A company that owns robots and places them in hotels needs an indoor reception robot. It greets and guides guests, carries orders to rooms in a locked bay, and shows advertising as it patrols. The company pays for every repair. Its technicians work alone, on site, and a scuffed or broken part must not mean a new body.

Floors are tile, carpet and ramps, with lift sills and spilt drinks. Guests use a touchscreen while standing. The advertising is made for an upright 24 inch picture. The existing docks have two spring contacts, 98 and 128 mm above the floor, that charge at 24 V and 5 A.

We expect to build 200 a year. The maker is a small-series machine builder. Its moulding press takes nothing over 300 mm, and its powder printer nothing over 400 mm.

| Need | Target or limit |
|---|---|
| Load in the bay | 50 kg |
| Bay volume | 40 litres |
| Lower edge of the bay's opening | at least 0.5 m up |
| Speed | 1.2 m/s |
| Emergency stop, full load and speed, dry floor | within 0.5 m |
| Ramps, full load, also parked without power | 10 degrees |
| Sills, full load | 10 mm |
| Running time | 6 hours |
| Circle to turn round in | 0.7 m |
| Height | at most 1.05 m |
| Mass, empty | at most 65 kg |
| Push of a powered door on a hand | at most 15 N |
| Half a litre spilt in or at the bay | no electronics wetted |
| Battery change, one person, robot standing | 15 minutes |
| Build cost | 6,000 euros |
| Tooling, whole product | 60,000 euros |

# The design

**What the ramp and the stop ask of the wheels**

I take 55 kg for the robot. With 50 kg aboard it weighs 105 × 9.81 = 1,030 N. A 10 degree ramp pulls back with 1,030 × sin 10° = 179 N. On two 140 mm tyres that is 179 × 0.07 / 2 = 6.3 N m each. I specify bought hub motors of 8 N m rated and 13 N m peak, at 164 rpm, which is 1.2 m/s. A geared motor beside each wheel would give the torque too, but it takes the width that the battery needs and adds a gearbox to repair.

Each motor has a spring-applied 8 N m brake that closes when its current stops. Together they hold 2 × 8 / 0.07 = 229 N against the ramp's 179 N. On the level that is 0.22 g, so the robot stops from 1.2 m/s in 1.2² / (2 × 2.18) = 0.33 m.

**Keeping the tyres on the floor**

Two drive wheels amid four casters turn on the spot, but a stiff base fails at the foot of a ramp. With the front casters 164 mm ahead of the axle they stand 29 mm up, and the drive wheels then hang about 15 mm clear. Sprung wheels would follow the floor, but a spring set for the empty robot grips too little with 50 kg aboard.

So each side gets a rocker, with the drive wheel behind and a front caster before. It shares any load in a fixed ratio. The pivot lies 88 mm ahead of the axle and 88 mm up. At the ramp's foot the body follows by 15.5 mm over 266 mm, or 3.3 degrees, so the rocker swings about 7 of its 8 degrees. A rubber buffer ends the travel both ways.

The pivots are also the forward tipping line. I estimate that with 50 kg amid the bay the rear casters lift at 0.27 g, above the brakes' 0.22 g; a load packed toward the door lifts them sooner. The price is that the tyres carry only about a third of the weight.

The rockers are milled 6061, 36 mm wide, on 20 mm ground steel pins in lined bushes. The wheel stands 80 mm outside its rocker. A pedestal takes that overhang as a couple between the 5 mm steel bottom plate and the aluminium deck, 134 mm apart. If two casters ever carried everything, each would see 515 N against its rated 60 kg, or 589 N.

**A door that stays inside the body**

A hinged leaf would swing into the guest or a corridor wall. A shutter needs slats and a box where the touchscreen sits. I make the door part of a barrel that turns about the body's upright axis, 221 mm in radius at its foot and 180 at its top. It turns 90 degrees into the flank in 2.5 seconds and never leaves the outline.

Two 3 mm aluminium arms carry it on 608 bearings. The parts that turn weigh about 1 kg, so on a 10 degree ramp they ask 1 × 9.81 × 0.17 × 0.19 = 0.3 N m. The 10 W gearmotor drives through 100:1 and a 5:1 belt. Its board limits the current to 0.15 A, which gives 2.2 N m, or 12 N at the door's upper edge. A pressure-sensitive strip on the closing edge reverses it sooner. A spring-return bolt locks it, and a cable from a knob under the torso draws the bolt when the battery is flat. The knob has no lock yet, so anyone can open the bay: it needs a key.

The bay is a round tub and liner on a steel shelf, with its sill 555 mm up. Even if the shelf's front spacer took all 490 N, the 5 mm bay deck would see 490 × 82 × 218 / 300 = 29 N m. On a strip 75 mm wide, less the 5.5 mm screw hole, that is 101 MPa, about half of the alloy's yield. The spacer also stands 35 mm ahead of the middle of the uprights, so only a load test will settle it.

**Drinks above, electronics below**

What is spilt in the bay stays in the tub, since the sill is 84 mm above its floor. What runs down the door's slot falls into a gutter and through a silicone hose to the floor. The base cover has collars round its openings and a foam seal at its rim. The gutter is tight: the rail's screw heads pass 3.8 mm above it, less when the door sags.

**Skins for 200 a year**

Moulds for shells 700 mm tall would take more than the whole tooling budget, and the press cannot hold them. I form 3 mm ABS over plugs and route it. This asks for walls that lean 2 degrees, a seam where each shell is widest, and a separate rear cap, because the top still rises behind the seam.

Strips, clips, rails and trim are sintered PA12, which needs no tools. The red ring comes in five lengths because of the 400 mm printer. Only the two sensor panels are moulded, in solid grey, because they sit where luggage hits. The torso's uprights, spine and top plate are folded from 2 mm steel, with laser-cut aluminium decks between them.

**Seeing, showing and power**

One lidar hangs head down into the 24 mm slot between base and torso. One turning higher up would need a cut through the bay. Four 16 mm steel posts carry the torso across the slot. With the cable sleeves and the drain hose they hide about a tenth of its view. A depth camera, five pairs of ultrasonic eyes and a camera over the door fill in.

The 24 inch display fits the flat back, and a 10.1 inch touchscreen lies on top. The brass dock strips sit at the given heights, just behind the skirt's face, on a 5 mm steel bracket that leans on the deck.

The pack is 24 V and 30 Ah. At an average of 105 W it lasts 720 / 105 = 6.9 hours.

One contact of the stop button holds on the switch that feeds the brakes. Pressing it cuts their current, whatever the controller does, while the computers stay on. Cables rise through two sleeves across the slot. Motor leads hang in loops for the rockers' swing. The door strip's lead crosses the door's axis, where the turn only bends it.

**Building and repairing it**

The base is built first and closed with its deck. Then come the torso frame, the bay with its door, the front shell, the rear shell and the skirts. Plugs part wherever a shell comes off.

For a battery change, four screws free both skirts and two free the rear clamp. The pack's leads unplug behind the front skirt, and it then slides out backward. With the rear shell off, the touch glass's lead unplugs, and the glass, which is taped, lifts out upward. The rear display comes away with its brackets by four side screws. The LCD under the glass is held by two clamps, which are reached once the front shell is off too.

**Check against the brief**

- 50 kg load: to be tested. The casters and the bay deck hold it by the sums above.
- 40 litres: just reached by calculation; to be measured in a formed bay. Tub and liner hold 39, and the mouth between the liner and the closed door adds 0.066 m² × 18 mm = 1.2. The buyer must say if the mouth counts; otherwise the liner must grow.
- Opening: met, 555 mm against at least 500.
- Speed: met, 1.2 m/s where the way is clear. Near people, and loaded down a ramp, the controller holds it to 0.6.
- Stop: 0.33 m calculated, but it needs a friction of about 0.73. At 0.6 it is 0.40 m, which leaves the brakes 0.1 / 1.2 = 0.08 s to close. To be tested.
- Ramp: torque and brakes suffice. The tyres need a dry floor with friction near 0.6; on a spilt drink they would slide. Grippier tyres or more weight on them must be worked out, for the sill too. To be tested.
- 10 mm sill: to be tested. From rest I estimate 306 N against a peak of 371 N, with friction near 0.8, so the loaded robot should take sills rolling.
- Running time: 6.9 hours calculated with a new pack; to be tested. Once the pack has lost an eighth of its capacity, it falls below 6 and must be replaced.
- Turning circle: met, about 630 of 700 mm at the rear corners. The contact strip named below may stand out 30 mm there at most.
- Height: met, about 930 of 1,050 mm.
- Mass: met by estimate, 55 of 65 kg.
- Door push: 12 N calculated, and 2.5 / 0.18 = 14 N on a ramp, by an assumed gear efficiency. The current limit must be set by measurement; to be tested moving.
- Spill: to be tested. The gutter holds about 0.14 litre; whether its 7.5 mm spigot drains the rest in time must be worked out.
- Battery change: to be timed.
- Cost and tooling: not costed; quotes are needed before release. Formed shells, printed small parts, bought hub motors and a single lidar serve them.

I accept some weak spots, but not those that can hurt someone. There is no bumper and no drop sensor, so only the map keeps it from stairs. Sensors at both ends must see a missing floor farther off than the robot takes to stop, and they and a contact strip round the skirts must act like the stop button. This need is missed: the sensors' places and reach, the strip's course past panels and seams, and the circuit of both have still to be worked out, and the model has neither. Down a ramp the controller keeps the loaded robot to 0.6 m/s: the brakes have only 229 − 179 = 50 N to spare, which stops 105 kg in 0.38 m from there, but in 1.5 m from full speed. Both need a friction of about 0.73: at 0.6 the tyres hold 105 × 1.8 = 189 N, so it would hardly stop, and must not go down loaded until they grip better. The strip must leave the dock's place free, or the dock's springs may not reach the brass. On the level the robot still runs on about 0.4 m after a touch at full speed, so near people the controller, warned by the lidar, first slows it to 0.6 m/s, from which the brakes need 0.6² / (2 × 2.18) = 0.08 m. A push of about 76 N at button height tips the empty robot forward: some 200 N on the rear casters × 0.28 m / 0.74 m. Two nylon glides under the bottom plate's front edge, between the front casters, are there to catch it, also when it brakes with its load against the door. At a ramp's foot, 237 mm ahead of the axle, the floor rises 42 mm and the body 24, so they hang 20 mm up, and the body nods about 8 degrees before they touch. Rollers of that height would catch on a sill just as the glides can, and need axles. Even if the glides took all 1,030 N, the plate would see 1,030 × 0.1185 = 122 N m where the front battery clamp's screws leave it 144 mm wide. That is 203 MPa, below the steel's yield of 235, but only at rest. A falling robot can strike harder: the blow must be calculated, and the plate stiffened to suit. The controller holds the motors' own braking under 0.25 g with a full load. The long bonds of nylon to ABS need a heat test. Trim and sensor panels are bonded on, so a broken one costs a skirt, though not a body. A broken light lens or door frame costs the front shell; if the buyer counts that as a new body, both must be made to come off.

The drop sensors, the contact strip and the knob's lock must be made before release, and a push and a full-load stop tried.

design.py (build123d, millimetres) builds the pieces and their assembly, and ends with product, the parts list, where each made piece names the folder of its shop programs. Its other words: bodies: what moves as one, the first standing still; joins: how the copies of a body hold; joints: a tree, each at 0 in the pose drawn; stops: copies that meet at the end of a range; couples: gears, screws, belts and cables; rolls: how it runs on the floor; springs: their two ends; cables: drawn only; order: each copy with the way it comes from, and how far; show: about six seconds of the product at work; along: threaded on before the wire is fixed; carries: the load of its use; yearly: how many are made in a year; spec: the ratings, loads, sizes and flows of such a product; drives: what moves each axis; tools: tool points with their payload; harnesses: wires and cables with their ends, holds and runs, cut to length. Part 1 of 4:

FILE: design.py
"""Hotel reception and delivery robot: differential base on two rockers, 40 litre bay behind a turning door, two screens."""

import math
from functools import cache

from build123d import *


def four(x, y):
    """The corners of a pattern that is symmetric both ways."""
    return [(-x, -y), (x, -y), (-x, y), (x, y)]


def pair(x, y):
    return [(-x, y), (x, y)]


FRONT, REAR = -1, 1
SIDES, HANDS = (-1, 1), (("left", 1), ("right", 2))  # as seen from the front
CUT, KEEP = Mode.SUBTRACT, Mode.INTERSECT
ON = (Align.CENTER, Align.CENTER, Align.MIN)
BELOW = (Align.CENTER, Align.CENTER, Align.MAX)
UP, DOWN, FORE, AFT, LEFT, RIGHT = (0, 0, 1), (0, 0, -1), (0, -1, 0), (0, 1, 0), (-1, 0, 0), (1, 0, 0)
CLEAR = {3: 3.4, 4: 4.5, 5: 5.5, 6: 6.6, 10: 11}  # clearance holes; a tapped hole has its thread's diameter
TAP_DRILL, TAP_DEPTH = {3: 2.5, 4: 3.3, 5: 4.2, 6: 5, 8: 7, 10: 8.5}, 15  # M8 is fine, 1 mm pitch
UNIT_FOOT, TAPPING_HOLE = 3.5, 2.3  # mounting flanges of bought units; pilot for a 2.9 tapping screw
CLINCH_HOLE, WIDE_HOLE = 5.4, 5.4  # M4 self-clinching nut; M4 clearance that takes up the stray of shells and folded sheet
INSERT_HOLE, INSERT_L, INSERT_HEAD = 5.6, 6, (8, 1)  # headed M4 heat-set insert: the clamped piece bears on brass, so the screw cannot jack it out

# Torso skin. Rows: z, half width, depth before and behind the seam, fullness before and behind it, fall at the back.
WALL, BOND, SEAM_GAP, DRAFT = 3, 0.15, 0.6, 0.035
SHELL_Z, TOP_Z, TOP_SLOPE = 222, 908, 10
LAP, LAP_T, LAP_PLAY, LAP_RIB, BEAD = 13, 3, 0.3, 10, (1, 2)  # strips behind the joints of the shells
STRIP_JOINT, CLIP_ZS = 0.55, (520, 650, 780)
SEAM_Y, BACK_Y, BACK_EDGE, NAPE_Z = 50, 246, 20, 858  # seam of the shells, flat back and joint of the rear cap
REAR_EDGE = SEAM_Y - SEAM_GAP / 2 + BEAD[0] + 2 * BOND
FOOT_ROW = (SHELL_Z, 248, 302, 215, 2.7, 4.5, 0)
SHOULDER_ROW = (835, 195, 265, 215, 2.7, 6, 60)
CAP_ROW = (TOP_Z, 138, 196, 56, 3.6, 2.1, 0)
SHOULDER_WEIGHT, NAPE_FULLNESS = 0.52, 3
FALL_FROM, FALL_OVER = -60, 325
# Half outlines (x, z) from the top down: black frame with its band, edge of the funnel, door opening.
BLACK_LINE = [(0, 855), (67, 852), (110, 843), (138, 821), (152, 777), (158, 700), (156, 627), (150, 586), (134, 559), (103, 537), (79, 516), (66, 488), (60, 440), (54, 375), (47, 295), (41, 222), (38, 185), (28, 160), (0, 150)]
FUNNEL_LINE = [(0, 849), (65, 846), (107, 837), (133, 816), (146, 775), (151, 700), (150, 630), (144, 591), (128, 564), (97, 545), (50, 536), (0, 534)]
DOORWAY_LINE = [(0, 829), (55, 826), (99, 812), (119, 789), (128, 740), (131, 675), (127, 610), (114, 578), (85, 560), (45, 554), (0, 552)]
RECESS, BEVEL, FRAME_T, BAND_TAB = 5.5, 8, 2.5, (14, 8, 8)  # the tab under the band: half widths above and below, height
# Light wedge on each flank (y, z): up its front edge, then down its rear edge.
WEDGE_FRONT = [(-215, 219), (-184, 223), (-160, 230), (-139, 249), (-126, 279), (-118, 310), (-104, 367), (-80, 428), (-37, 492)]
WEDGE_REAR = [(-30, 488), (-53, 424), (-75, 365), (-91, 305), (-94, 275), (-91, 250), (-75, 231), (-45, 223), (-15, 219)]
FLANK_TURN = Rot(0, 0, -20)  # from a light housing's own axes to the flank
LENS_Z, STRIP_FROM, STRIP_TO, STRIP_L, STRIP_SHIFT = 300, (-103, 312), (-71, 418), 100, 15
GLASS, GLASS_Y = (270, 172, 68), -48
SCREEN, SCREEN_T, SCREEN_SUNK = (229.5, 149), 5.5, 5.8  # a 10.1 inch 16:10 LCD module, and its face's depth under the top
SCREEN_WINDOW, TAIL_SLOT, TAIL_AT = (219, 138, 12), (16, 7, 1), (-35, 77)  # the glass is taped to an unbroken land round both
CRADLE, MICROPHONE, LEDGE_X = (286, 190, 35), (9.7, 5), 125
SCREEN_CLAMP, SCREEN_SCREWS, SCREEN_PAD_X = (36, 88, 4), [(LEDGE_X, -36), (LEDGE_X, 36)], 105
LENS_AT, LENS_D, CAMERA_L, CAMERA_HOLE, BROW_BLEND = (0, -185, 867), 14, 26, 18.6, 2
DISPLAY_Z, DISPLAY, PICTURE, VESA = 529, (318, 548), (299, 531), 100  # VESA 100, M4
DISPLAY_T, DISPLAY_HUMP = 29.6, (170, 220, 18)
BUTTON_Z, BUTTON_X, BUTTON_POCKET, BUTTON_SUNK = 830, 42, (132, 44, 16), 10
STOP_HOLE, BUTTON_HOLE, STOP_DEPTH, BUTTON_DEPTH = 22.5, 16.4, 36, 30  # IEC 60947-5-1 panel holes
BACK_SCREWS = pair(50, 244) + pair(80, BUTTON_Z)
VENT, VENTS = (28, 7), [(s * 193, 300 + 14 * k) for s in SIDES for k in range(7)]

# Base skin
SKIRT_Z, SKIRT_TOP, BASE_HALF, BASE_DEPTH = 35, 195, 253, 258
BASE_FULLNESS, TUCK_LOW, TUCK_HIGH = {FRONT: 2.55, REAR: 4}, 5, 3.5
TRIM_Z, TRIM_T, TRIM_RISE, TRIM_MIDDLE = 182, 2.5, 4, (56, 64)  # the ring is in five lengths that fit the printer
COVER_Z, COVER_TOP, COVER_EDGE = 187, 198, 6
COVER_GAP, COVER_SEAL, UPSTAND_H, UPSTAND_SLOPE = 2.5, (4, 6), 5, 60  # the skirts squeeze the foam seal by 30%
CHEEK_T, CHEEK_LINE = 2.5, [(0, 56), (52, 56), (70, 66), (70, TRIM_Z - SEAM_GAP), (0, TRIM_Z - SEAM_GAP)]  # raised cheek over each wheel: y, z
# Sensor panel's outline: degrees round from the front, z.
PANEL_LINE = [(7.6, 58), (9.2, 87), (13.3, 122), (17.6, 142), (27, 156), (38.6, 167), (52, 176), (60.5, 175), (64, 150), (63.5, 100), (58, 66), (49, 49), (36, 44), (22, 43), (11.4, 43), (8.5, 48)]
PANEL_T, PANEL_PULL = 4, 27  # the mould opens along the ultrasonic eyes
SONAR_Z, SONAR_PITCH, SONAR_EYE, SONAR_SCREW, SONAR_DEPTH, HOLDER_T = 116, 26, 10, 24, 11, 9
SONARS = [(FRONT, -32), (FRONT, 32), (REAR, -28), (REAR, 0), (REAR, 28)]  # degrees from the middle
WINDOW_Z, WINDOW, PANE, BEZEL_Y = 170, (102, 25), (94, 21, 1.5), -248
CONTACT, CONTACT_Y, CONTACT_ZS, CONTACT_TAP = (35, 7, 12), -257, (98, 128), 6.5  # dock electrodes 30 apart, just behind the skirt's face
SOCKET_AT, SOCKET_Y, SOCKET_CUP, SOCKET_DEPTH = (62, 140), 246, 32, 14  # GX16 charging socket

# Chassis
PLATE_Z, PLATE_T, DECK_Z, DECK_T = 35, 5, 174, 4
PLATE_TOP, DECK_TOP = PLATE_Z + PLATE_T, DECK_Z + DECK_T
SHEET, STOUT = 2, 3
TRACK, WHEEL_R, TYRE_W, RIM_R, AXLE_D, AXLE_FLATS, AXLE_SLOT = 400, 70, 45, 58, 16, 14, 16.2
STACK_L, BRAKE_D, BRAKE_XS = 26, 84, (142, 175)
CASTER_R, CASTER_W, TRAIL = 32.5, 56, 15
CASTER_H, CASTER_STEM, CASTER_ROOM = 86, (10, 20), 57
# On each side a rocker joins the drive wheel to the front caster, so that the tyres take their share of any load.
# The pivots are the body's forward tipping line: with 50 kg amid the bay the rear casters stay down to 0.27 g, and the brakes give 0.22 g.
ROCKER_X, ROCKER_W, ROCKER_Z, ROCKER_PIVOT, ROCKER_RANGE = 120, 36, 64, (-88, 88), 8  # the foot of a 10 degree ramp takes 6.9
CASTERS = pair(ROCKER_X, -164) + pair(132, 178)
ROCKER_NOSE, ROCKER_TAIL, ROCKER_CROWN = (16, 22), 30, 27
CAP, CAP_R, CAP_SCREWS, CAP_TAP, CAP_SINK = (ROCKER_W, 48, 10), 4, four(10, 15), 18, 13.5
CAP_Z = WHEEL_R - AXLE_FLATS / 2 - CAP[2]
BUSH, BUSH_FLANGE, END_PLAY = (20, 23, 15), (30, 1.5), 0.3
PEDESTAL, PEDESTAL_R, PEDESTAL_Y, PEDESTAL_SCREWS = (16, 72), 2, -68, [(0, -18), (0, 18)]
JOURNAL = ROCKER_W + 2 * BUSH_FLANGE[1] + END_PLAY
PEDESTAL_X = ROCKER_X - (JOURNAL + PEDESTAL[0]) / 2
PIN_HEAD = (25, 2)
PIN_STEPS = [PIN_HEAD, (BUSH[0] + 0.04, PIN_HEAD[1] + PEDESTAL[0]), (BUSH[0] - 0.04, PIN_HEAD[1] + PEDESTAL[0] + JOURNAL)]  # s6, f7
STOP_PIN, STOP_REACH, BUFFER, BUFFER_BORE = (12, 45), 43, (18, 24), 11.5
STOP_AT = (ROCKER_PIVOT[0] + STOP_REACH, ROCKER_PIVOT[1])
STOP_WINDOW = round(BUFFER[0] + 2 * STOP_REACH * math.radians(ROCKER_RANGE))
PILLAR_H, CASTER_PLATE_T, CASTER_PLATE_TURN, PILLAR_CIRCLE, PILLAR_ANGLES = CASTER_H - PLATE_TOP, 5, 20, 70, (0, 110, 250)
STANDOFFS, STANDOFF_D = four(188, 89), 14
BATTERY, BATTERY_Y, PAD_T, PAD = (130, 310, 78), 55, 5, (76, 16, 3)  # the pack slides out to the rear
PAD_GAP = 0.7 * PAD_T  # the clamps squeeze their foam by 30%
BATTERY_GUIDES = [(x, BATTERY_Y + y) for x, y in four(BATTERY[0] / 2 + 8.2, 42)]
CLAMP_W, CLAMP_LEG, CLAMP_SCREWS = 80, 24, pair(25, 15)
DRIVER, DRIVER_SCREWS, DRIVER_Y = (130, 88, 31), four(71, 27), 51
STRAP_YS = (DRIVER_Y - DRIVER_SCREWS[-1][0], DRIVER_Y + DRIVER_SCREWS[-1][0])
STRAP_Z, STRAP_W, STRAP_X, STRAP_SCREW, STRAP_TIES = 124, 24, 68, 80, (90, 106)
BOARD_TRAY, BOARD_TRAY_Y, TRAY_PILLARS = (184, 88, 5), -171, four(42, 28)
BOARD_T, BOARD_STUD = 1.6, (4.2, 12)
POWER_BOARD, CONTROL_BOARD, DOOR_BOARD, BOARD_EDGE = (180, 84), (140, 100), (90, 60), 4
NOSE_Y, NOSE_W, NOSE_T, NOSE_SCREWS, BLOCK_ZS, DEPTH_SCREW = -221, 54, 5, pair(14, -196), (81, 145), 22.5
BLOCK_FRONT, BLOCK_WALL = -252, 11
SKIRT_FEET = [(side, angle) for side in SIDES for angle in (-69, 69)]
SKIRT_HOOKS = [(side, angle) for side in SIDES for angle in (-45, 45)]
FOOT_H, FOOT_REACH, FOOT_SINK, PEG_HOLE, PEGS = 12, 20, 0.06, 3, pair(6, 8.3)
FLOOR_LIGHTS = pair(152, -62)
GLIDE, GLIDES = (28, 15, 7), pair(44, -229)  # diameter, height, and height under the screw's head; the foot of a 10 degree ramp leaves them 2 mm
LIDAR_Y, LIDAR_D, LIDAR_SCREWS = -181, 76, four(20, 20)
LIDAR_POSTS, LIDAR_POST_H = [(0, -48), (46, 21), (-46, 21)], 14  # it hangs head down through the torso floor, and lifts out with its plate
COVER_SCREWS = pair(150, -150) + pair(170, 180)
POSTS, POST_D, TRUNKS, TRUNK_HOLE = four(130, 70), 16, pair(100, 155), 36

# Torso frame
FLOOR_Z, BAY_DECK_Z, BAY_DECK, ALLOY_T = 223, 428, 370, 5
FLOOR_TOP, BAY_DECK_TOP = FLOOR_Z + ALLOY_T, BAY_DECK_Z + ALLOY_T
LIDAR_Z = FLOOR_TOP + LIDAR_POST_H
UPRIGHTS, UPRIGHT_W, FLANGE, TAB, TAB_HOLE, TAB_PITCH = four(150, 110), 50, 24, 26, 17, 10
BRACE_ZS = {FRONT: FLOOR_TOP + 24, REAR: BAY_DECK_Z - 24}
ANGLE_W, ANGLE_PITCH, ANGLE_Y, BLOCK_REACH = 28, 7, 48, 20
SPINE_Y, SPINE_W, SPINE_FOOT, SPINE_ANGLE_X = 211, 200, (-55, 0, 55), 60
TOP_PLATE_Z, TOP_SCREWS, TOP_ANGLE_X = 868, pair(30, 856), 80
TOP_PLATE_TOP = TOP_PLATE_Z + SHEET
EAR_X, EAR_Y, EAR_SLIDE = SPINE_W / 2 + SHEET, SPINE_Y - 15, 3
COMPUTER, COMPUTER_Y, COMPUTER_SCREWS = (150, 110, 50), -83, four(82, 40)
ANTENNAS, SMA = [(x, -42) for x in (-55, 0, 55)], 6.35  # SMA, 1/4-36
TABLET, TABLET_Y, TABLET_SCREWS = (130, 76, 20), 128, four(72, 30)
CONTROL_Y, DOOR_BOARD_AT = 95, (-70, -20)
SPEAKERS, SPEAKER_SCREWS = pair(80, -198), pair(31, 0)
FAN_AT, FAN, FAN_SCREWS = (185, -15), (60, 15), four(25, 25)  # 60 mm fan

# Bay and door
DOOR_ARC, DOOR_HALF, DOOR_RANGE = [(221, 461), (204, 680), (180, 840)], 44, 90  # radius, z
SHELF_R, SHELF_T, SPACER = 190, 3, (12, 32)
SHELF_Z = BAY_DECK_TOP + SPACER[1]
SHELF_POSTS = [(-68, -145), (150, 62), (0, 165), (-150, 62)]  # clear of the arm's sweep
TUB_Z, RIM_Z, ROOF_Z, BAY_RS, BAY_RIM, BAY_EDGE = SHELF_Z + SHELF_T, 538, 834, (196, 202, 170), 208, 12
BAY_MOUTH, BAY_SILL = (268, 272, 72), 550
JAMB_T, JAMB_FLANGE, JAMB_LIP, DOOR_GAP = 2, 6.5, 5, 2
GUTTER_RS, GUTTER_H, GUTTER_HALF, GUTTER_SCREWS, GUTTER_FALL = (186, 230), 16, 42, (178, 25), 1  # it falls 1 degree to the left
HOSE, SPIGOT, SPIGOT_AT, DRAIN_AT = (13, 10), (10.4, 7.5, 16), (220, -39.5), (-164, -83)  # the spigot's place is a radius and an angle
PIVOT, BEARING = (12, 13), (8, 22, 7)  # bearing 608
BEARING_SEAT = BEARING[1] - 0.01  # M7
PIVOT_STEPS = [PIVOT, (BEARING[0] - 0.01, PIVOT[1] + BEARING[2] - 0.2)]  # g6
HUB_D, HUB_L, HUB_FLANGE, HUB_BORE, HUB_CIRCLE = 28, 12, (48, 4, 9), 19, 19
ARM_T, ARM_W, ARM_RS, ARM_HALF, ARM_SCREWS, RAIL_T = 3, 40, {"lower": 205, "upper": 165}, 38, (-30, 0, 30), 6
LOW_HUB_Z, HIGH_HUB_Z = BAY_DECK_TOP + PIVOT[1], TOP_PLATE_Z - PIVOT[1]
LOW_ARM_Z, HIGH_ARM_Z = LOW_HUB_Z + HUB_FLANGE[2], HIGH_HUB_Z - HUB_L
DOG, DOG_RS, STOP_D, BOLT_D, LATCH_STROKE = (12, 19), (95, 150), 16, 8, 6
STOP_ANGLE = math.degrees(2 * math.asin((DOG[0] + STOP_D) / 4 / DOG_RS[1]))
LATCH_AT, LATCH_SCREWS = ((DOG[0] + BOLT_D) / 2 + 0.5, -DOG_RS[0]), pair(19, 0)
BOLT_L, BOLT_TOP, LATCH_POCKET = 30, LOW_ARM_Z - DOG[1] + LATCH_STROKE - 1.5, 34
SWITCH_GAP = 2.3  # the door's weight takes about 1 mm of it
SWITCH_Z = LOW_ARM_Z - DOG[1] - SWITCH_GAP  # the end switches sense the outer dog's end face
BELT_PITCH, BELT_W, TEETH, MOTOR_Y, PULLEY_W = 3, 6, (20, 100), 94, 10  # HTD 384-3M
PULLEY_Z = LOW_HUB_Z + HUB_FLANGE[1] - PULLEY_W
PULLEY_RS = [n * BELT_PITCH / math.tau - 0.38 for n in TEETH]
DOOR_MOTOR_L, GEARBOX_OFFSET, SET_SCREW, MOTOR_SLIDE = 80, 7, 2.8, 6
MOTOR_SCREWS = pair(15.5, GEARBOX_OFFSET) + pair(7.75, GEARBOX_OFFSET + 13.4)  # four of six M3 on the 37 mm gearbox's 31 circle
EDGE_W, EDGE_LAP, EDGE_ZS = 6, (6, 0.9), (545, 836)  # safety edge on the door's leading edge, and its tongue on the door's face
EDGE_LEAD, ARM_TIE, ARM_SLOT, CLIP_AT = 2.2, (0, -112, 90), (-66, 56, 8), (60, 180 + DOOR_RANGE / 2)  # its lead's clip lies opposite the arm's mid travel
RELEASE_AT, RELEASE_L, RELEASE_STEM, SHEATH_D, NIPPLE_Z = (150, 220), 20, 11.5, 4, BAY_DECK_Z - 44  # hand release of the latch, under the torso's rear edge

# Heights of the bridges for cable ties
UPRIGHT_TIES, SPINE_TIES = (275, 385), (340, 400, 529, 660, 780)
# Bridges for cable ties in the deck: x, y, and the bundle's angle from +x
DECK_TIES = {
    "trunk": (-72, -118, 90), "usb": (68, -118, 90), "supply": (-22, -82, 60),
    **{f"motor {k}": (s * 128, 52, 90 + s * 60) for k, s in enumerate(SIDES, 1)},
    **{f"brake {k}": (s * 132, -108, 90 - s * 25) for k, s in enumerate(SIDES, 1)},
}


# ---------------------------------------------------------------- sketches and places


def at(x, y, z, way=UP, turn=0):
    """A place whose z axis points along way, turned about it."""
    across = (0, 1, 0) if way in (LEFT, RIGHT) else (1, 0, 0)
    return Location(Plane((x, y, z), across, way)) * Rot(0, 0, turn)


def round_axis(r, angle):
    """A point at an angle from the front, toward +x."""
    return (r * math.sin(math.radians(angle)), -r * math.cos(math.radians(angle)))


def carried(place, spots):
    """Where the points of a placed pattern lie in plan."""
    return [tuple((place * Pos(x, y)).position)[:2] for x, y in spots]


def front_plane(y):
    """The plane at y, drawn in x and z; it looks to the front."""
    return Plane.XZ.offset(-y)


def holes(d, spots=((0, 0),), plane=Plane.XY):
    with BuildSketch(plane) as sketch:
        with Locations(*spots):
            Circle(d / 2)
    return sketch.sketch


def pads(size, spots=((0, 0),), plane=Plane.XY):
    """Rounded rectangles (length, width, radius) or slots (length, width)."""
    with BuildSketch(plane) as sketch:
        with Locations(*spots):
            RectangleRounded(*size) if len(size) == 3 else SlotOverall(*size)
    return sketch.sketch


def polygon(points, plane=Plane.XY):
    with BuildSketch(plane) as sketch:
        with BuildLine():
            Polyline(*points, close=True)
        make_face()
    return sketch.sketch


def tie_slots(ties, plane=Plane.XY, width=3.6):
    """Two slots that leave a bridge for a cable tie."""
    with BuildSketch(plane) as sketch:
        with Locations(*[Location((x, y, 0), (0, 0, turn)) * Pos(0, s * (width - 0.1)) for x, y, turn in ties for s in SIDES]):
            SlotOverall(8, width)
    return sketch.sketch


def insert_seats(places, depth):
    """Holes for the inserts, whose heads lie flush; z points out of the piece."""
    seat = stack((INSERT_HOLE, -depth, 0), (INSERT_HEAD[0] + 0.4, -INSERT_HEAD[1], 1))
    return [place * seat for place in places]


def folded(points, t, plane):
    """The section of a sheet t thick, folded square along its middle line, with an inside radius of t."""
    line = [Vector(p) for p in points]
    ways = [(b - a).normalized() for a, b in zip(line, line[1:])]
    lefts = [Vector(-w.Y, w.X) * (t / 2) for w in ways]
    steps = [lefts[0], *(a + b for a, b in zip(lefts, lefts[1:])), lefts[-1]]
    with BuildSketch(plane) as sketch:
        with BuildLine():
            for hand in SIDES:
                radii = [t if a.cross(b).Z * hand > 0 else 2 * t for a, b in zip(ways, ways[1:])]
                FilletPolyline(*[p + s * hand for p, s in zip(line, steps)], radius=radii)
            for k in (0, -1):
                Line(line[k] - steps[k], line[k] + steps[k])
        make_face()
    return sketch.sketch


def loop(half, count, grow=0.0):
    """Even points round a symmetric outline, set out by grow."""
    curve = Edge.make_spline([Vector(p) for p in half], [RIGHT, LEFT], scale=False)
    right = [tuple(curve @ (k / count) + (curve % (k / count)).cross(Vector(DOWN)) * grow)[:2] for k in range(0, count + 1, 2)]
    return right + [(-x, z) for x, z in right[-2:0:-1]]


def ring(points):
    return Edge.make_spline([Vector(p) for p in points], periodic=True, parameters=list(range(len(points) + 1)))


def lengths(points, n=6):
    """A ring in lengths of n steps."""
    whole, points = ring(points).geom_adaptor(), [Vector(p) for p in points + points[:1]]
    return [Edge.make_spline(points[k : k + n + 1], [Vector(whole.DN(end, 1)) for end in (k, k + n)], parameters=list(range(n + 1)), scale=False) for k in range(0, len(points) - 1, n)]


def ruled(loops):
    """A ruled loft through loops of points, of which the first and the last are flat."""
    rings = [lengths(points) for points in loops]
    walls = [Face.make_surface_from_curves(a, b) for low, high in zip(rings, rings[1:]) for a, b in zip(low, high)]
    return Solid(Shell(walls + [Face(Wire(rings[0])), Face(Wire(rings[-1]))]))


def seen_from_front(points):
    """An outline in x and z, as a face that is extruded forward."""
    return Face(Wire(lengths([(x, -60, z) for x, z in points[2:] + points[:2]])))


# ---------------------------------------------------------------- skin


def mix(a, b, t):
    return [p + (q - p) * t for p, q in zip(a, b)]


def plan(u, half, depth, fullness):
    """Half a rounded square that leans in from the seam by the draft; u runs from 0 at +x to pi at -x."""
    c, s = math.cos(u), math.sin(u)
    r = (abs(c) ** fullness + abs(s) ** fullness) ** (-1 / fullness)
    return (half - DRAFT * depth * r * s) * r * c, depth * r * s


def torso(u, v, side):
    """The torso's skin: v runs up the taper from 0 to 1, and over the shoulder to the sloping cap at 2."""
    rise = SHOULDER_ROW[0] - SHELL_Z
    if v <= 1:
        row, lean = [SHELL_Z + rise * v, *mix(FOOT_ROW, SHOULDER_ROW, v * v)[1:]], v * v * (3 - 2 * v)
    else:
        corner = [TOP_Z, *mix(FOOT_ROW, SHOULDER_ROW, 1 + 2 * (TOP_Z - SHOULDER_ROW[0]) / rise)[1:5], NAPE_FULLNESS, 0]
        weights = ((2 - v) ** 2, 2 * SHOULDER_WEIGHT * (v - 1) * (2 - v), (v - 1) ** 2)
        row, lean = [sum(w * p for w, p in zip(weights, sizes)) / sum(weights) for sizes in zip(SHOULDER_ROW, corner, CAP_ROW)], 1
    x, depth = plan(u, row[1], row[2 + (side == REAR)], row[4 + (side == REAR)])
    y = SEAM_Y + side * depth
    return Vector(x, y, row[0] + lean * y * math.tan(math.radians(TOP_SLOPE)) - row[6] * (max(y - FALL_FROM, 0) / FALL_OVER) ** 2)


def base(u, v, side):
    """The base's skin, tucked in at both edges."""
    tuck = TUCK_LOW * (1 - v) ** 4 + TUCK_HIGH * v**6
    x, depth = plan(u, BASE_HALF - tuck, BASE_DEPTH - tuck, BASE_FULLNESS[side])
    return Vector(x, side * depth, SKIRT_Z + (SKIRT_TOP - SKIRT_Z) * v)


def under(skin, side, inset, u, v):
    """The point that lies inset under a skin, and the outward normal there."""
    h = 1e-4
    normal = (skin(u + h, v, side) - skin(u - h, v, side)).cross(skin(u, v + h, side) - skin(u, v - h, side)).normalized() * side
    return skin(u, v, side) - normal * inset, normal


def spot(skin, side, inset, across, z, axis="X"):
    """As under, for the point at a given x (or y, on the +x flank) and z."""
    u, v, h = (math.pi / 2 if axis == "X" else 0.5), 0.5, 1e-3
    for _ in range(40):
        p, pu, pv = (under(skin, side, inset, u + du, v + dv)[0] for du, dv in ((0, 0), (h, 0), (0, h)))
        a, b, c, d = getattr(pu - p, axis) / h, getattr(pv - p, axis) / h, (pu.Z - p.Z) / h, (pv.Z - p.Z) / h
        e, f = across - getattr(p, axis), z - p.Z
        if math.hypot(e, f) < 1e-4:
            break
        u += max(-0.2, min(0.2, (d * e - b * f) / (a * d - b * c)))
        v += max(-0.2, min(0.2, (a * f - c * e) / (a * d - b * c)))
    return under(skin, side, inset, u, v)


def top_plane(inset=0.0):
    """The sloping cap, with its origin amid the glass."""
    return Plane(Pos(0, GLASS_Y, TOP_Z + GLASS_Y * math.tan(math.radians(TOP_SLOPE))) * Rot(TOP_SLOPE, 0, 0)).offset(-inset)


@cache
def body(skin, side, inset):
    """All within inset under one half of a skin; it runs on past the seam and the trimmed edges."""
    past, seam = 15 + inset / 2, SEAM_Y if skin is torso else 0
    levels = [-0.2, -0.05, 0.1, 0.25, 0.4, 0.55, 0.68, 0.79, 0.87, 0.93, 0.97, 1, 1.14, 1.27, 1.39, 1.51, 1.63, 1.75, 1.87, 2] if skin is torso else [k / 10 for k in range(-1, 12)]
    levels[0] -= inset / 500
    levels[-1] += inset / 500 * (skin is base)
    sections = []
    for v in levels:
        points = [under(skin, side, inset, math.pi * k / 40, v)[0] for k in range(41)]
        points = [Vector(points[0].X + DRAFT * past, seam - side * past, points[0].Z), *points]
        points[0] += Vector(0, 0, (points[1].Z - points[2].Z) * past / abs(points[1].Y - points[2].Y))
        points.append(Vector(-points[0].X, points[0].Y, points[0].Z))
        if v == 2:
            cap = top_plane(inset)
            points = [Vector(p.X, p.Y, cap.origin.Z + (p.Y - cap.origin.Y) * math.tan(math.radians(TOP_SLOPE))) for p in points]
        elif v in (levels[0], levels[-1]):
            points = [Vector(p.X, p.Y, points[1].Z) for p in points]
        sections.append(Wire([Edge.make_spline(points, parameters=list(range(len(points)))), Edge.make_line(points[-1], points[0])]))
    return Solid.make_loft(sections)


def rim(skin, v, inset):
    """A plate's outline that follows a skin in arcs."""
    points = [under(skin, side, inset, math.pi * k / 16, v)[0] for side, ks in ((REAR, range(16)), (FRONT, range(16, 0, -1))) for k in ks]
    points = [(p.X, p.Y) for p in points + points[:1]]
    with BuildSketch() as sketch:
        with BuildLine():
            for k in range(0, 32, 2):
                ThreePointArc(*points[k : k + 3])
        make_face()
    return sketch.sketch


def funnel(outer, inner, wall, floor_y, floor_scale=1.0):
    """The room before a slanted wall that runs from one loop of points in to another, moved back by wall."""
    loops = []
    for share in (-0.35, 1.3):
        points = [a + (b - a) * share for a, b in zip(outer, inner)]
        ways = [b - a for a, b in zip(points[-1:] + points[:-1], points[1:] + points[:1])]
        loops.append([p + way.cross(b - a).normalized() * wall for p, way, a, b in zip(points, ways, outer, inner)])
    middle = sum(p.Z for p in inner) / len(inner)
    floor = [(p.X * floor_scale, floor_y, middle + (p.Z - middle) * floor_scale) for p in loops[1]]
    return ruled([[(p.X, -300 - wall, p.Z) for p in loops[0]], *loops, floor])


def on_front(points, inset):
    return [spot(torso, FRONT, inset, x, z)[0] for x, z in points]


@cache
def front_form(inset):
    """The front of the torso with the bevelled recess for the black frame."""
    floor, edge = [spot(torso, FRONT, RECESS, x, z) for x, z in loop(BLACK_LINE, 90, 0.8)], []
    for (p, normal), (before, _), (after, _) in zip(floor, floor[-1:] + floor[:-1], floor[1:] + floor[:1]):
        edge.append(p + normal * RECESS + normal.cross(after - before).normalized() * BEVEL)
    recess = funnel(edge, [p for p, _ in floor], inset, -60).cut(body(torso, FRONT, inset + RECESS))
    return body(torso, FRONT, inset).cut(recess)


@cache
def flat_back(inset):
    """The back of the torso, flat for the display."""
    with BuildPart() as part:
        add(body(torso, REAR, inset))
        split(bisect_by=front_plane(BACK_Y - inset))
        fillet(part.faces().filter_by(Axis.Y).sort_by(Axis.Y)[-1].edges().filter_by(GeomType.BSPLINE).sort_by(Axis.Z)[-1], BACK_EDGE - inset)
    return part.part


@cache
def rear_form(inset):
    """The flat back with a pocket for the buttons."""
    length, width, radius = BUTTON_POCKET
    with BuildPart() as part:
        add(flat_back(inset))
        steps = ((inset * 0.8, BACK_Y - inset), (inset * 0.8 - 2.5, BACK_Y - BUTTON_SUNK - inset))
        loft([pads((length + 2 * g, width + 2 * g, radius + g), [(0, BUTTON_Z)], front_plane(y)) for g, y in steps], mode=CUT)
        for (_, y), blend in zip(steps, (WALL + 1.5 - inset, 1.5 + inset)):
            fillet([e for e in part.edges() if abs(e.center().Y - y) < 0.01 and abs(e.center().Z - BUTTON_Z) < width and e.length < length], blend)
    return part.part


def door_radius(z):
    arc = Edge.make_three_point_arc(*DOOR_ARC)
    return arc.arc_center.X + math.sqrt(arc.radius**2 - (z - arc.arc_center.Y) ** 2)


@cache
def frame_form(inset):
    """The black frame's face, which falls from the recess to just before the door."""
    face = RECESS - BOND - FRAME_T
    lip = [Vector(x, -math.sqrt((door_radius(z) + 3) ** 2 - x * x) - 4, z) for x, z in loop(DOORWAY_LINE, 48)]
    return body(torso, FRONT, face + inset).cut(funnel(on_front(loop(FUNNEL_LINE, 48), face), lip, inset, -165 + inset, 0.4))


def door_form(inset):
    """All within inset under the door's barrel."""
    zs = (DOOR_ARC[0][1] - 12 - inset, DOOR_ARC[1][1], DOOR_ARC[2][1] + 12 + inset)
    arc = [(door_radius(z) - inset, z) for z in zs]
    with BuildPart() as part:
        with BuildSketch(Plane.YZ):
            with BuildLine():
                ThreePointArc(*arc)
                Polyline(arc[2], (0, zs[2]), (0, zs[0]), arc[0])
            make_face()
        revolve(axis=Axis.Z)
    return part.part


def wedge(grow=0.0):
    """The light wedge, as seen from the side."""
    with BuildSketch(Plane.YZ.offset(120)) as sketch:
        with BuildLine():
            front, rear = Spline(*WEDGE_FRONT), Spline(*WEDGE_REAR)
            Spline(front @ 1, rear @ 0, tangents=(front % 1, rear % 0), tangent_scalars=(2, 2))
            Polyline(rear @ 1, (WEDGE_REAR[-1][0], SHELL_Z - 15), (WEDGE_FRONT[0][0], SHELL_Z - 15), front @ 0)
        make_face()
        if grow:
            offset(amount=grow)
    return sketch.sketch


def room(y0, y1, z0, z1):
    """A slab right across the robot."""
    return Solid.make_box(700, abs(y1 - y0), z1 - z0, Plane((-350, min(y0, y1), z0)))


def in_skirt(side, angle, z):
    """An upright place on a skirt's inner face with its -y outward, and the wall's lean there in degrees."""
    p, normal = under(base, side, WALL + BOND, math.radians(90 - angle), (z - SKIRT_Z) / (SKIRT_TOP - SKIRT_Z))
    return Location((p.X, p.Y, z), (0, 0, math.degrees(math.atan2(normal.X, -normal.Y)))), math.degrees(math.asin(normal.Z))


def sonar_place(side, angle):
    """On the skirt's inner face, with z outward and y up."""
    return in_skirt(side, angle, SONAR_Z)[0] * Rot(90, 0, 0)


def foot_place(side, angle):
    return in_skirt(side, angle, PLATE_TOP + FOOT_H / 2)[0] * Pos(0, -BOND, -FOOT_H / 2)


def foot_face():
    """Amid the face of a foot that a skirt is screwed to, with z outward."""
    return Location((0, 0, FOOT_H / 2), (90 - in_skirt(FRONT, 0, PLATE_TOP + FOOT_H / 2)[1], 0, 0))


def hook_place(side, angle):
    return in_skirt(side, angle, DECK_Z + DECK_T / 2)[0] * Pos(0, BOND * (side == REAR))  # the rear corners are the tighter


def strip_place(hand=1):
    """The floor of the light housing's trough, with x up along it and z outward."""
    (a, normal), (b, _) = (spot(torso, FRONT, 11, y, z, "Y") for y, z in (STRIP_FROM, STRIP_TO))
    a, b, normal = (Vector(hand * p.X, p.Y, p.Z) for p in (a, b, normal))
    along = (b - a).normalized()
    return Plane((a + b) / 2, along, normal - along * normal.dot(along))


# ---------------------------------------------------------------- shells and trim


def funnel_opening():
    return seen_from_front(loop(FUNNEL_LINE, 48, 2))


def glass_opening():
    return pads((GLASS[0] + 1.2, GLASS[1] + 1.2, GLASS[2] + 0.6), plane=top_plane(12))


def display_opening():
    return pads((PICTURE[0] + 2, PICTURE[1] + 2, 6), [(0, DISPLAY_Z)], front_plane(BACK_Y))


def make_front_shell():
    with BuildPart() as part:
        add(front_form(0))
        add(room(-300, SEAM_Y - SEAM_GAP / 2, SHELL_Z, 1000), mode=KEEP)
        add(front_form(WALL), mode=CUT)
        extrude(funnel_opening(), 240, dir=FORE, mode=CUT)
        extrude(glass_opening(), 20, mode=CUT)
        extrude(holes(CAMERA_HOLE, [(0, LENS_AT[2])], front_plane(-140)), 60, mode=CUT)
        for hand in SIDES:
            extrude(Pos(120 * (hand - 1), 0) * wedge(), 150, dir=(hand, 0, 0), mode=CUT)
    return part.part


def make_rear_shell():
    back = front_plane(BACK_Y + 10)
    with BuildPart() as part:
        add(rear_form(0))
        add(room(REAR_EDGE, 300, SHELL_Z, NAPE_Z), mode=KEEP)
        add(rear_form(WALL), mode=CUT)
        extrude(display_opening(), 20, mode=CUT)
        extrude(holes(STOP_HOLE, [(0, BUTTON_Z)], back), 30, mode=CUT)
        extrude(holes(BUTTON_HOLE, pair(BUTTON_X, BUTTON_Z), back), 30, mode=CUT)
        extrude(holes(CLEAR[6], BACK_SCREWS, back), 30, mode=CUT)
        extrude(pads(VENT, VENTS, back), 70, mode=CUT)
    return part.part


def make_rear_cap():
    """The top rises behind the seam, so it is formed upward and bonded to the rear shell."""
    with BuildPart() as part:
        add(flat_back(0))
        add(room(REAR_EDGE, 300, NAPE_Z + BOND, 1000), mode=KEEP)
        add(flat_back(WALL), mode=CUT)
    return part.part


def make_nape_strip():
    """Laps the joint of the rear shell and its cap from inside, and stiffens it with a rib; its notch sits over the buttons' pocket."""
    length, width, radius = BUTTON_POCKET
    with BuildPart() as part:
        add(room(SEAM_Y + LAP + 5, 300, NAPE_Z - LAP, NAPE_Z + LAP))
        add(Pos(0, -BOND) * flat_back(WALL + BOND), mode=KEEP)
        add(flat_back(WALL + LAP_RIB + 1), mode=CUT)
        add(flat_back(WALL + LAP_T) & room(0, 300, BUTTON_Z, NAPE_Z), mode=CUT)
        extrude(pads((length + 12, width + 12, radius + 6), [(0, BUTTON_Z)], front_plane(BACK_Y)), 30, mode=CUT)
    return part.part


def band_end():
    """All that lies above the band's lower edge and its tab."""
    root, tip, high = BAND_TAB
    half = [(tip, SHELL_Z - high), (root, SHELL_Z), (BASE_HALF, SHELL_Z), (BASE_HALF, TOP_Z)]
    with BuildSketch(Plane.XZ) as sketch:
        Polygon(*half, *[(-x, z) for x, z in half[::-1]], align=None)
        fillet(sketch.vertices().filter_by(lambda v: abs(v.X) < BASE_HALF / 2), 4)
    return sketch.sketch


def make_door_frame():
    with BuildPart() as part:
        add(frame_form(0))
        extrude(band_end(), 300, dir=FORE, mode=KEEP)
        add(frame_form(FRAME_T), mode=CUT)
        extrude(seen_from_front(loop(BLACK_LINE, 90)), 240, dir=FORE, mode=KEEP)
        extrude(seen_from_front(loop(DOORWAY_LINE, 60)), 240, dir=FORE, mode=CUT)
    return part.part


def door_outline():
    edge = [(r * math.sin(math.radians(DOOR_HALF)), z) for r, z in DOOR_ARC]
    return edge + [(-x, z) for x, z in edge[::-1]]


def make_door_panel():
    with BuildPart() as part:
        add(door_form(0))
        add(door_form(WALL), mode=CUT)
        extrude(polygon(door_outline(), Plane.XZ), 300, dir=FORE, mode=KEEP)
    return part.part


@cache
def make_right_light_housing():
    flange = WALL + BOND
    with BuildPart() as wedge_face:
        extrude(wedge(-0.5), 150)
        add(room(-300, 0, SHELL_Z + 2, LENS_Z - 0.3), mode=KEEP)
        add(body(torso, FRONT, 1), mode=KEEP)
    with BuildPart() as part:
        extrude(wedge(8), 150)
        add(room(-190, 0, SHELL_Z, 600), mode=KEEP)
        add(body(torso, FRONT, flange), mode=KEEP)
        add(wedge_face.part)
        add(body(torso, FRONT, flange + 4), mode=CUT)
        with BuildPart():
            extrude(pads((STRIP_L + 16, 16, 4), plane=strip_place().offset(-2)), 16)
            add(body(torso, FRONT, flange + 1), mode=KEEP)
        extrude(pads((STRIP_L + 12, 12, 2), plane=strip_place()), 20, mode=CUT)
        extrude(holes(10, [(-STRIP_L / 2 + 3, 0)], strip_place()), -3, mode=CUT)
    with BuildPart() as own_axes:
        add(FLANK_TURN.inverse() * part.part)
    return own_axes.part


@cache
def make_right_light_lens():
    with BuildPart() as part:
        extrude(wedge(-0.5), 150)
        add(room(-300, 0, LENS_Z, 600), mode=KEEP)
        add(body(torso, FRONT, 0), mode=KEEP)
        add(body(torso, FRONT, WALL), mode=CUT)
    return part.part


def other_hand(piece):
    with BuildPart() as part:
        mirror(piece, Plane.YZ)
    return part.part


def make_left_light_housing():
    return other_hand(make_right_light_housing())


def make_left_light_lens():
    return other_hand(make_right_light_lens())


def make_camera_housing():
    _, y, z = LENS_AT
    with BuildPart() as part:
        with BuildSketch(front_plane(y)):
            with BuildLine():
                brow = Spline((-27, z - 6), (-17, z + 2), (-9, z + 10), (0, z + 12), (9, z + 10), (17, z + 2), (27, z - 6))
                Polyline(brow @ 1, (27, z - 10), (-27, z - 10), brow @ 0)
            make_face()
        extrude(amount=40, dir=AFT)
        fillet(part.faces().sort_by(Axis.Y)[0].edges().filter_by(GeomType.BSPLINE), BROW_BLEND)
        add(front_form(-2 * BOND), mode=CUT)
        extrude(holes(CAMERA_HOLE - 2 * BOND, [(0, z)], front_plane(y)), -CAMERA_L - 2)
        extrude(holes(LENS_D + 0.3, [(0, z)], front_plane(y)), -CAMERA_L, mode=CUT)
        extrude(holes(LENS_D - 3, [(0, z)], front_plane(y)), -CAMERA_L - 2, mode=CUT)
    return part.part


def make_screen_carrier():
    """Bonded under the top: the glass goes on from above, the LCD from below. Its lugs screw to the frame, and its tongue carries the rear cap."""
    lugs = pair(TOP_ANGLE_X, TOP_PLATE_TOP + TAB_HOLE)
    seam, top = (SEAM_Y - GLASS_Y) / math.cos(math.radians(TOP_SLOPE)), WALL + LAP_PLAY
    tongue = [(seam - LAP, -top), (seam, -top), (seam + LAP, -top - 2.6), (seam + LAP, -top - 5), (seam - LAP, -top - 5)]
    back = SCREEN_SUNK + SCREEN_T
    ledge = top_plane(back + PAD_GAP)
    with BuildPart() as part:
        extrude(pads((16, 44, 4), [(x, z + 14) for x, z in lugs], front_plane(ANGLE_Y)), 12)
        split(bisect_by=top_plane(WALL + 2), keep=Keep.BOTTOM)
        extrude(pads(CRADLE, plane=top_plane(top)), top - back)
        extrude(pads((30, 40, 2), [(0, SCREEN[1] / 2 + 10)], top_plane(top + 5)), -5, mode=CUT)
        extrude(pads((24, SCREEN[1] + 16, 4), pair(SCREEN[0] / 2 + 7, 0), ledge), PAD_GAP + SCREEN_T)
        add(body(torso, FRONT, WALL + BOND), mode=KEEP)
        extrude(polygon(tongue, Plane(Location(top_plane()) * Location(Plane.YZ))), GLASS[0] / 2, both=True)
        extrude(pads((SCREEN[0] + 1, SCREEN[1] + 1, 0.5), plane=ledge), PAD_GAP + SCREEN_T, mode=CUT)
        extrude(pads(SCREEN_WINDOW, plane=top_plane()), -back, mode=CUT)
        extrude(pads(TAIL_SLOT, [TAIL_AT], top_plane()), -back, mode=CUT)
        extrude(holes(TAPPING_HOLE, four(*SCREEN_SCREWS[1]), ledge), PAD_GAP + SCREEN_T, mode=CUT)
        extrude(holes(MICROPHONE[0] + 2 * BOND, [(LEDGE_X, 0)], ledge), back + PAD_GAP, mode=CUT)
        add(insert_seats(across(lugs, ANGLE_Y, AFT), 10), mode=CUT)
    return part.part


def make_screen_clamp():
    """Two of them press the LCD up into its carrier through foam; the notch clears the microphone."""
    with BuildPart() as part:
        extrude(pads(SCREEN_CLAMP, [(LEDGE_X + 7 - SCREEN_CLAMP[0] / 2, 0)]), SHEET)
        extrude(pads((26, 12), [(LEDGE_X + 7, 0)]), SHEET, mode=CUT)
        extrude(holes(CLEAR[3], SCREEN_SCREWS), SHEET, mode=CUT)
    return part.part


def skirt_drillings(side):
    """The holes for a skirt's screws, and for the pegs of its hooks, which the trim hides."""
    screws = [(WIDE_HOLE, foot_place(*foot) * foot_face()) for foot in SKIRT_FEET if foot[0] == side]
    return screws + [(PEG_HOLE, hook_place(*hook) * at(x, 0, z, FORE)) for hook in SKIRT_HOOKS if hook[0] == side for x, z in PEGS]


def skirt(side, openings):
    face = front_plane(side * 150)
    with BuildPart() as part:
        add(body(base, side, 0))
        add(room(side * SEAM_GAP / 2, side * 300, SKIRT_Z, SKIRT_TOP), mode=KEEP)
        add(body(base, side, WALL), mode=CUT)
        for _, (length, d), spots in openings:
            extrude(pads((length, d), spots, face) if length else holes(d, spots, face), 120, dir=(0, side, 0), mode=CUT)
        for d, place in skirt_drillings(side):
            extrude(holes(d, plane=Plane(place)), 2 * WALL, both=True, mode=CUT)
    return part.part


def sonar_eyes(side):
    """Where the ultrasonic eyes pass the middle of a skirt's wall, in x and z."""
    return [((sonar_place(s, angle) * Pos(hand * SONAR_PITCH / 2, 0, WALL / 2)).position.X, SONAR_Z) for s, angle in SONARS if s == side for hand in SIDES]


def front_skirt_holes():
    """What each is for, its length (0 if round) and width, and its places."""
    return [
        ("camera window", (WINDOW[0] + 0.8, WINDOW[1] + 0.8), [(0, WINDOW_Z)]),
        ("dock contacts", (CONTACT[0] + 1.5, CONTACT[1] + 1.5), [(0, z) for z in CONTACT_ZS]),
        ("ultrasonic eyes", (0, SONAR_EYE + 3), sonar_eyes(FRONT)),
    ]


def rear_skirt_holes():
    return [("ultrasonic eyes", (0, SONAR_EYE + 1.4), sonar_eyes(REAR)), ("socket cup", (0, SOCKET_CUP + 0.8), [SOCKET_AT])]


def make_front_skirt():
    return skirt(FRONT, front_skirt_holes())


def make_rear_skirt():
    return skirt(REAR, rear_skirt_holes())


@cache
def make_right_sensor_panel():
    edge = Edge.make_spline([Vector(math.radians(a) * BASE_DEPTH, z) for a, z in PANEL_LINE], periodic=True)
    middle, way = edge.bounding_box().center(), Vector(*round_axis(1, PANEL_PULL))
    loops = []
    for along, high, inset in ((1.025, 1.045, 0.6), (0.88, 0.79, -PANEL_T - 1.2)):
        flat = [edge.position_at(k / 48) - middle for k in range(48)]
        loops.append([under(base, FRONT, inset, math.pi / 2 - (middle.X + p.X * along) / BASE_DEPTH, (middle.Y + p.Y * high - SKIRT_Z) / (SKIRT_TOP - SKIRT_Z))[0] for p in flat])
    ends = [[p + way * (far - p.dot(way)) for p in points] for points, far in zip(loops, (170, 300))]
    with BuildPart() as part:
        add(ruled([ends[0], *loops, ends[1]]))
        add(body(base, FRONT, -PANEL_T - BOND), mode=KEEP)
        add(body(base, FRONT, -BOND), mode=CUT)
        land = [a + (b - a) * 0.24 for a, b in zip(*loops)]
        extrude(Face(Wire(lengths([p + way * (160 - p.dot(way)) for p in land[1:] + land[:1]]))), 150, dir=way, mode=KEEP)
        extrude(holes(SONAR_EYE + 0.6, pair(SONAR_PITCH / 2, 0), Plane(sonar_place(*SONARS[1]).position, Vector(UP).cross(way), way)), 12, mode=CUT)
    return part.part


def make_left_sensor_panel():
    return other_hand(make_right_sensor_panel())


def trim(side, outline):
    with BuildPart() as part:
        extrude(polygon(outline, front_plane(side * SEAM_GAP / 2)), 280, dir=(0, side, 0))
        add(body(base, side, -TRIM_T - BOND), mode=KEEP)
        add(body(base, side, -BOND), mode=CUT)
    return part.part


def make_middle_trim():
    low, high = TRIM_MIDDLE
    return trim(FRONT, pair(low, TRIM_Z + TRIM_RISE) + pair(-high, SKIRT_TOP + TRIM_RISE))


@cache
def make_right_front_trim():
    low, high = (x + SEAM_GAP for x in TRIM_MIDDLE)
    return trim(FRONT, [(low, TRIM_Z + TRIM_RISE), (low + 12, TRIM_Z), (280, TRIM_Z), (280, SKIRT_TOP), (high + 12, SKIRT_TOP), (high, SKIRT_TOP + TRIM_RISE)])


def make_left_front_trim():
    return other_hand(make_right_front_trim())


@cache
def make_right_rear_trim():
    return trim(REAR, [(SEAM_GAP / 2, TRIM_Z), (280, TRIM_Z), (280, SKIRT_TOP), (SEAM_GAP / 2, SKIRT_TOP)])


def make_left_rear_trim():
    return other_hand(make_right_rear_trim())


def cheek(side):
    """One skirt's half of the raised cheek over a wheel."""
    with BuildPart() as part:
        with BuildSketch(Plane.YZ.offset(TRACK / 2)) as outline:
            Polygon(*[(side * (y + SEAM_GAP / 2), z) for y, z in CHEEK_LINE], align=None)
            fillet(outline.vertices().filter_by(lambda v: abs(v.X) > SEAM_GAP), 4)
        extrude(amount=80, dir=RIGHT)
        add(body(base, side, -CHEEK_T - BOND), mode=KEEP)
        add(body(base, side, -BOND), mode=CUT)
    return part.part


@cache
def make_right_front_cheek():
    return cheek(FRONT)


def make_left_front_cheek():
    return other_hand(make_right_front_cheek())


@cache
def make_right_rear_cheek():
    return cheek(REAR)


def make_left_rear_cheek():
    return other_hand(make_right_rear_cheek())

def cover_form(inset):
    """The top of the base: a drafted rim inside the skirts that rounds over into a flat."""
    edge, start = COVER_EDGE - inset, WALL + COVER_GAP + COVER_EDGE
    steps = [(start - edge - 1, COVER_Z - 7 - inset / 3)]
    steps += [(start - edge * math.cos(a), COVER_TOP - COVER_EDGE + edge * math.sin(a)) for a in map(math.radians, (6, 27, 48, 69, 90))]
    sections = [Wire([ring(cover_loop(*step))]) for step in steps]
    return Solid(Shell([Face(sections[0]), *Shell.make_loft(sections[:2]).faces(), *Shell.make_loft(sections[1:]).faces(), Face(sections[-1])]))


def level_point(side, k, inset, z):
    """The k-th of 24 points round half of the skirts' top edge, moved in by inset and set at height z."""
    p, normal = under(base, side, 0, math.pi * k / 24, 1)
    p -= Vector(normal.X, normal.Y).normalized() * inset
    return (p.X, p.Y, z)


def cover_loop(inset, z):
    return [level_point(side, k, inset, z) for side, ks in ((REAR, range(24)), (FRONT, range(24, 0, -1))) for k in ks]


def cover_holes():
    """For the posts, the trunks and the drain, then for the screws."""
    return [(POST_D + 2, POSTS), (TRUNK_HOLE + 6, TRUNKS), (HOSE[0] + 2, [DRAIN_AT]), (6.2, COVER_SCREWS)]


def upstand(d, inset):
    """A collar round a hole in the cover, so that what is spilt runs past it."""
    slope = math.radians(UPSTAND_SLOPE)
    crest = (d / 2 + 4 - inset * math.tan(slope / 2), UPSTAND_H)
    root, rim_r = (crest[0] + UPSTAND_H / math.tan(slope), 0), d / 2 + 9.5
    with BuildPart() as part:
        with BuildSketch(Plane.XZ) as section:
            Polygon((0, -1), (rim_r, -1), (rim_r, 0), root, crest, (0, UPSTAND_H), align=None)
            for corner, radius in ((crest, 2 * WALL - inset), (root, WALL + inset)):
                fillet(section.vertices().sort_by_distance(corner)[0], radius)
        revolve(axis=Axis.Z)
    return part.part


def collared_cover(inset):
    with BuildPart() as part:
        add(cover_form(inset))
        add([place * upstand(d, inset) for d, spots in cover_holes()[:-1] for place in on(spots, COVER_TOP - inset)])
    return part.part


def make_base_cover():
    with BuildPart() as part:
        add(collared_cover(0))
        split(bisect_by=Plane.XY.offset(COVER_Z))
        add(collared_cover(WALL), mode=CUT)
        for d, spots in cover_holes():
            extrude(holes(d, spots, Plane.XY.offset(COVER_TOP)), UPSTAND_H + 1, both=True, mode=CUT)
    return part.part


def make_cover_seal():
    """Foam tape round the cover's rim, level with the skirts' top edge, so that a spill runs off outside them."""
    thick, high = COVER_SEAL
    steps = ((WALL + COVER_GAP - thick + 0.3, SKIRT_TOP - high - 0.2), (WALL + COVER_GAP - thick + 0.3, SKIRT_TOP - 0.2))
    with BuildPart() as part:
        add(ruled([cover_loop(*step) for step in steps]))
        add(cover_form(-BOND), mode=CUT)
    return part.part


def make_camera_bezel():
    middle, back = [(0, WINDOW_Z)], front_plane(BEZEL_Y)
    with BuildPart() as part:
        extrude(pads((WINDOW[0] + 10, WINDOW[1] + 7), middle, back), 12)
        add(body(base, FRONT, WALL + BOND), mode=KEEP)
        extrude(pads(WINDOW, middle, back), 14)
        add(body(base, FRONT, 0), mode=KEEP)
        loft([pads((PANE[0] - 7, PANE[1] - 6), middle, back), pads((WINDOW[0] - 2, WINDOW[1] - 2), middle, back.offset(10.5))], mode=CUT)
        extrude(pads((PANE[0] + 0.6, PANE[1] + 0.6), middle, back), PANE[2], mode=CUT)
    return part.part


def make_camera_window():
    with BuildPart() as part:
        extrude(pads(PANE[:2]), PANE[2])
    return part.part


def make_socket_cup():
    floor = front_plane(SOCKET_Y)
    with BuildPart() as part:
        extrude(holes(SOCKET_CUP + 10, [SOCKET_AT], floor.offset(-5)), -10)
        add(body(base, REAR, WALL + BOND), mode=KEEP)
        extrude(holes(SOCKET_CUP, [SOCKET_AT], floor.offset(WALL)), -20)
        add(body(base, REAR, 0), mode=KEEP)
        extrude(holes(SOCKET_CUP - 4, [SOCKET_AT], floor), -20, mode=CUT)
        extrude(holes(BUTTON_HOLE, [SOCKET_AT], floor), WALL, mode=CUT)
    return part.part


def bay_form(end_z, end_r, inset):
    """Half of the bay, from the rim to the tub's floor or the liner's roof."""
    way = 1 if end_z > RIM_Z else -1
    corner = (end_r - inset, end_z - way * inset)
    with BuildPart() as part:
        with BuildSketch(Plane.YZ) as section:
            Polygon((0, RIM_Z), (BAY_RS[1] - inset, RIM_Z), corner, (0, corner[1]), align=None)
            fillet(section.vertices().sort_by_distance(corner)[0], BAY_EDGE - inset)
        revolve(axis=Axis.Z)
    return part.part


def make_bay_tub():
    with BuildPart() as part:
        add(bay_form(TUB_Z, BAY_RS[0], 0))
        extrude(holes(2 * BAY_RIM, plane=Plane.XY.offset(RIM_Z)), -WALL)
        add(bay_form(TUB_Z, BAY_RS[0], WALL), mode=CUT)
        extrude(holes(CLEAR[6], SHELF_POSTS, Plane.XY.offset(TUB_Z)), WALL, mode=CUT)
    return part.part


def bay_mouth(grow=0.0):
    width, high, radius = BAY_MOUTH
    return pads((width + 2 * grow, high + 2 * grow, radius + grow), [(0, BAY_SILL + high / 2)], Plane.XZ)


def make_bay_liner():
    with BuildPart() as part:
        add(bay_form(ROOF_Z, BAY_RS[2], 0))
        extrude(holes(2 * BAY_RIM, plane=Plane.XY.offset(RIM_Z)), WALL)
        fillet(part.edges().filter_by(GeomType.CIRCLE).group_by(Axis.Z)[1].sort_by(SortBy.RADIUS)[0], 2)
        add(bay_form(ROOF_Z, BAY_RS[2], WALL), mode=CUT)
        extrude(bay_mouth(), 250, mode=CUT)
    return part.part


def jamb_form(inset):
    """The liner's wall with a drafted collar that rises from its mouth to just behind the door."""
    with BuildPart() as part:
        extrude(Pos(0, -70) * bay_mouth(JAMB_T + 3.5 - inset), 160, taper=3)
        add(door_form(WALL + DOOR_GAP + inset), mode=KEEP)
        fillet(part.faces().sort_by(Axis.Y)[0].edges(), JAMB_T + 0.6 - inset)
        add(bay_form(ROOF_Z, BAY_RS[2], inset - 2 * BOND - JAMB_T))
        fillet([e for e in part.edges(Select.NEW) if e.geom_type != GeomType.CIRCLE and e.geom_type != GeomType.LINE], 1.9 + inset)
    return part.part


def make_bay_jamb():
    width, high, _ = BAY_MOUTH
    with BuildPart() as part:
        with Locations(at(0, 0, BAY_SILL + high / 2, FORE)):
            Box(width + 2 * JAMB_FLANGE, high + 2 * JAMB_FLANGE, 250, align=ON)
        add(jamb_form(0), mode=KEEP)
        add(jamb_form(JAMB_T), mode=CUT)
        extrude(bay_mouth(-JAMB_LIP), 250, mode=CUT)
    return part.part


def gutter_spots():
    return [round_axis(GUTTER_SCREWS[0], s * GUTTER_SCREWS[1]) for s in SIDES]


def make_drip_gutter():
    """Under the door's slot; it falls to a spigot, whose hose takes what is spilt past the electronics to the floor."""
    (inner, outer), spigot = GUTTER_RS, round_axis(*SPIGOT_AT)
    fall = Plane(Pos(*spigot) * Rot(0, -GUTTER_FALL, 0))
    with BuildPart() as part:
        extrude(holes(22, gutter_spots()), 2 * INSERT_L)
        add(Pos(*spigot, -SPIGOT[2]) * turned([(SPIGOT[0], SPIGOT[2] + 2)], edge=0.4))
        for wall, half, mode in ((0, GUTTER_HALF, Mode.ADD), (2, GUTTER_HALF - 0.6, CUT)):
            section = [(inner + wall, -1), (outer - wall, -1), (outer - wall, GUTTER_H), (inner + wall, GUTTER_H)]
            with BuildPart(mode=mode):
                revolve(polygon(section, Plane.XZ.rotated((0, 0, -90 - half))), Axis.Z, 2 * half)
                split(bisect_by=fall.offset(wall))
        extrude(holes(SPIGOT[1], [spigot]), SPIGOT[2], both=True, mode=CUT)
        add(insert_seats(on(gutter_spots(), 0, DOWN), 10), mode=CUT)
    return part.part


# ---------------------------------------------------------------- blocks and strips behind the shells


def skirt_wall(z, middle):
    """A cylinder that trims a block to the curve and the lean of the skirt at height z."""
    return Location((0, 0, middle), (-in_skirt(FRONT, 0, z)[1], 0, 0)) * Solid.make_cylinder(140, 60, Plane((0, 140, -30)))


def make_skirt_foot():
    with BuildPart() as part:
        extrude(pads((18, 32, 3), [(0, FOOT_REACH - 9)]), FOOT_H)
        add(skirt_wall(PLATE_TOP + FOOT_H / 2, FOOT_H / 2), mode=KEEP)
        add(insert_seats([at(0, FOOT_REACH, 0, DOWN)], FOOT_H) + insert_seats([foot_face() * Pos(0, 0, -FOOT_SINK)], 10), mode=CUT)
    return part.part


def make_skirt_hook():
    """Two pegs place it in the skirt; its jaws take the deck's edge."""
    jaw = DECK_T / 2 + 0.6
    with BuildPart() as part:
        extrude(pads((20, 22, 3), [(0, 6)]), 6, both=True)
        extrude(pads((20, 8, 1)), PEGS[0][1] + 2)
        add(skirt_wall(DECK_Z + DECK_T / 2, 0), mode=KEEP)
        extrude(holes(PEG_HOLE - 2 * BOND, PEGS, Plane.XZ), 2, both=True)
        extrude(polygon([(4.5, -jaw), (14, -jaw), (17, -jaw - 1.5), (17, jaw + 1.5), (14, jaw), (4.5, jaw)], Plane.YZ), 10, both=True, mode=CUT)
    return part.part


def make_sonar_holder():
    with BuildPart() as part:
        extrude(pads((2 * SONAR_SCREW + 10, 22, 4)), -HOLDER_T)
        extrude(holes(400, [(0, -200)], Plane.XZ), 15, both=True, mode=KEEP)
        extrude(holes(SONAR_EYE + 0.4, pair(SONAR_PITCH / 2, 0)), -HOLDER_T, mode=CUT)
        extrude(holes(TAPPING_HOLE, pair(SONAR_SCREW, 0)), -HOLDER_T, mode=CUT)
    return part.part


def seam_place(hand, z):
    """Where a screw enters its boss on a seam strip; the boss leans with the shell."""
    p, normal = spot(torso, FRONT, WALL + BOND + BLOCK_REACH, ANGLE_Y, z, "Y")
    return Location((hand * round(p.X, 1), ANGLE_Y, z), (0, 90 - hand * (90 + math.degrees(math.asin(normal.Z))), 0))


def seam_x(z):
    return seam_place(1, z).position.X
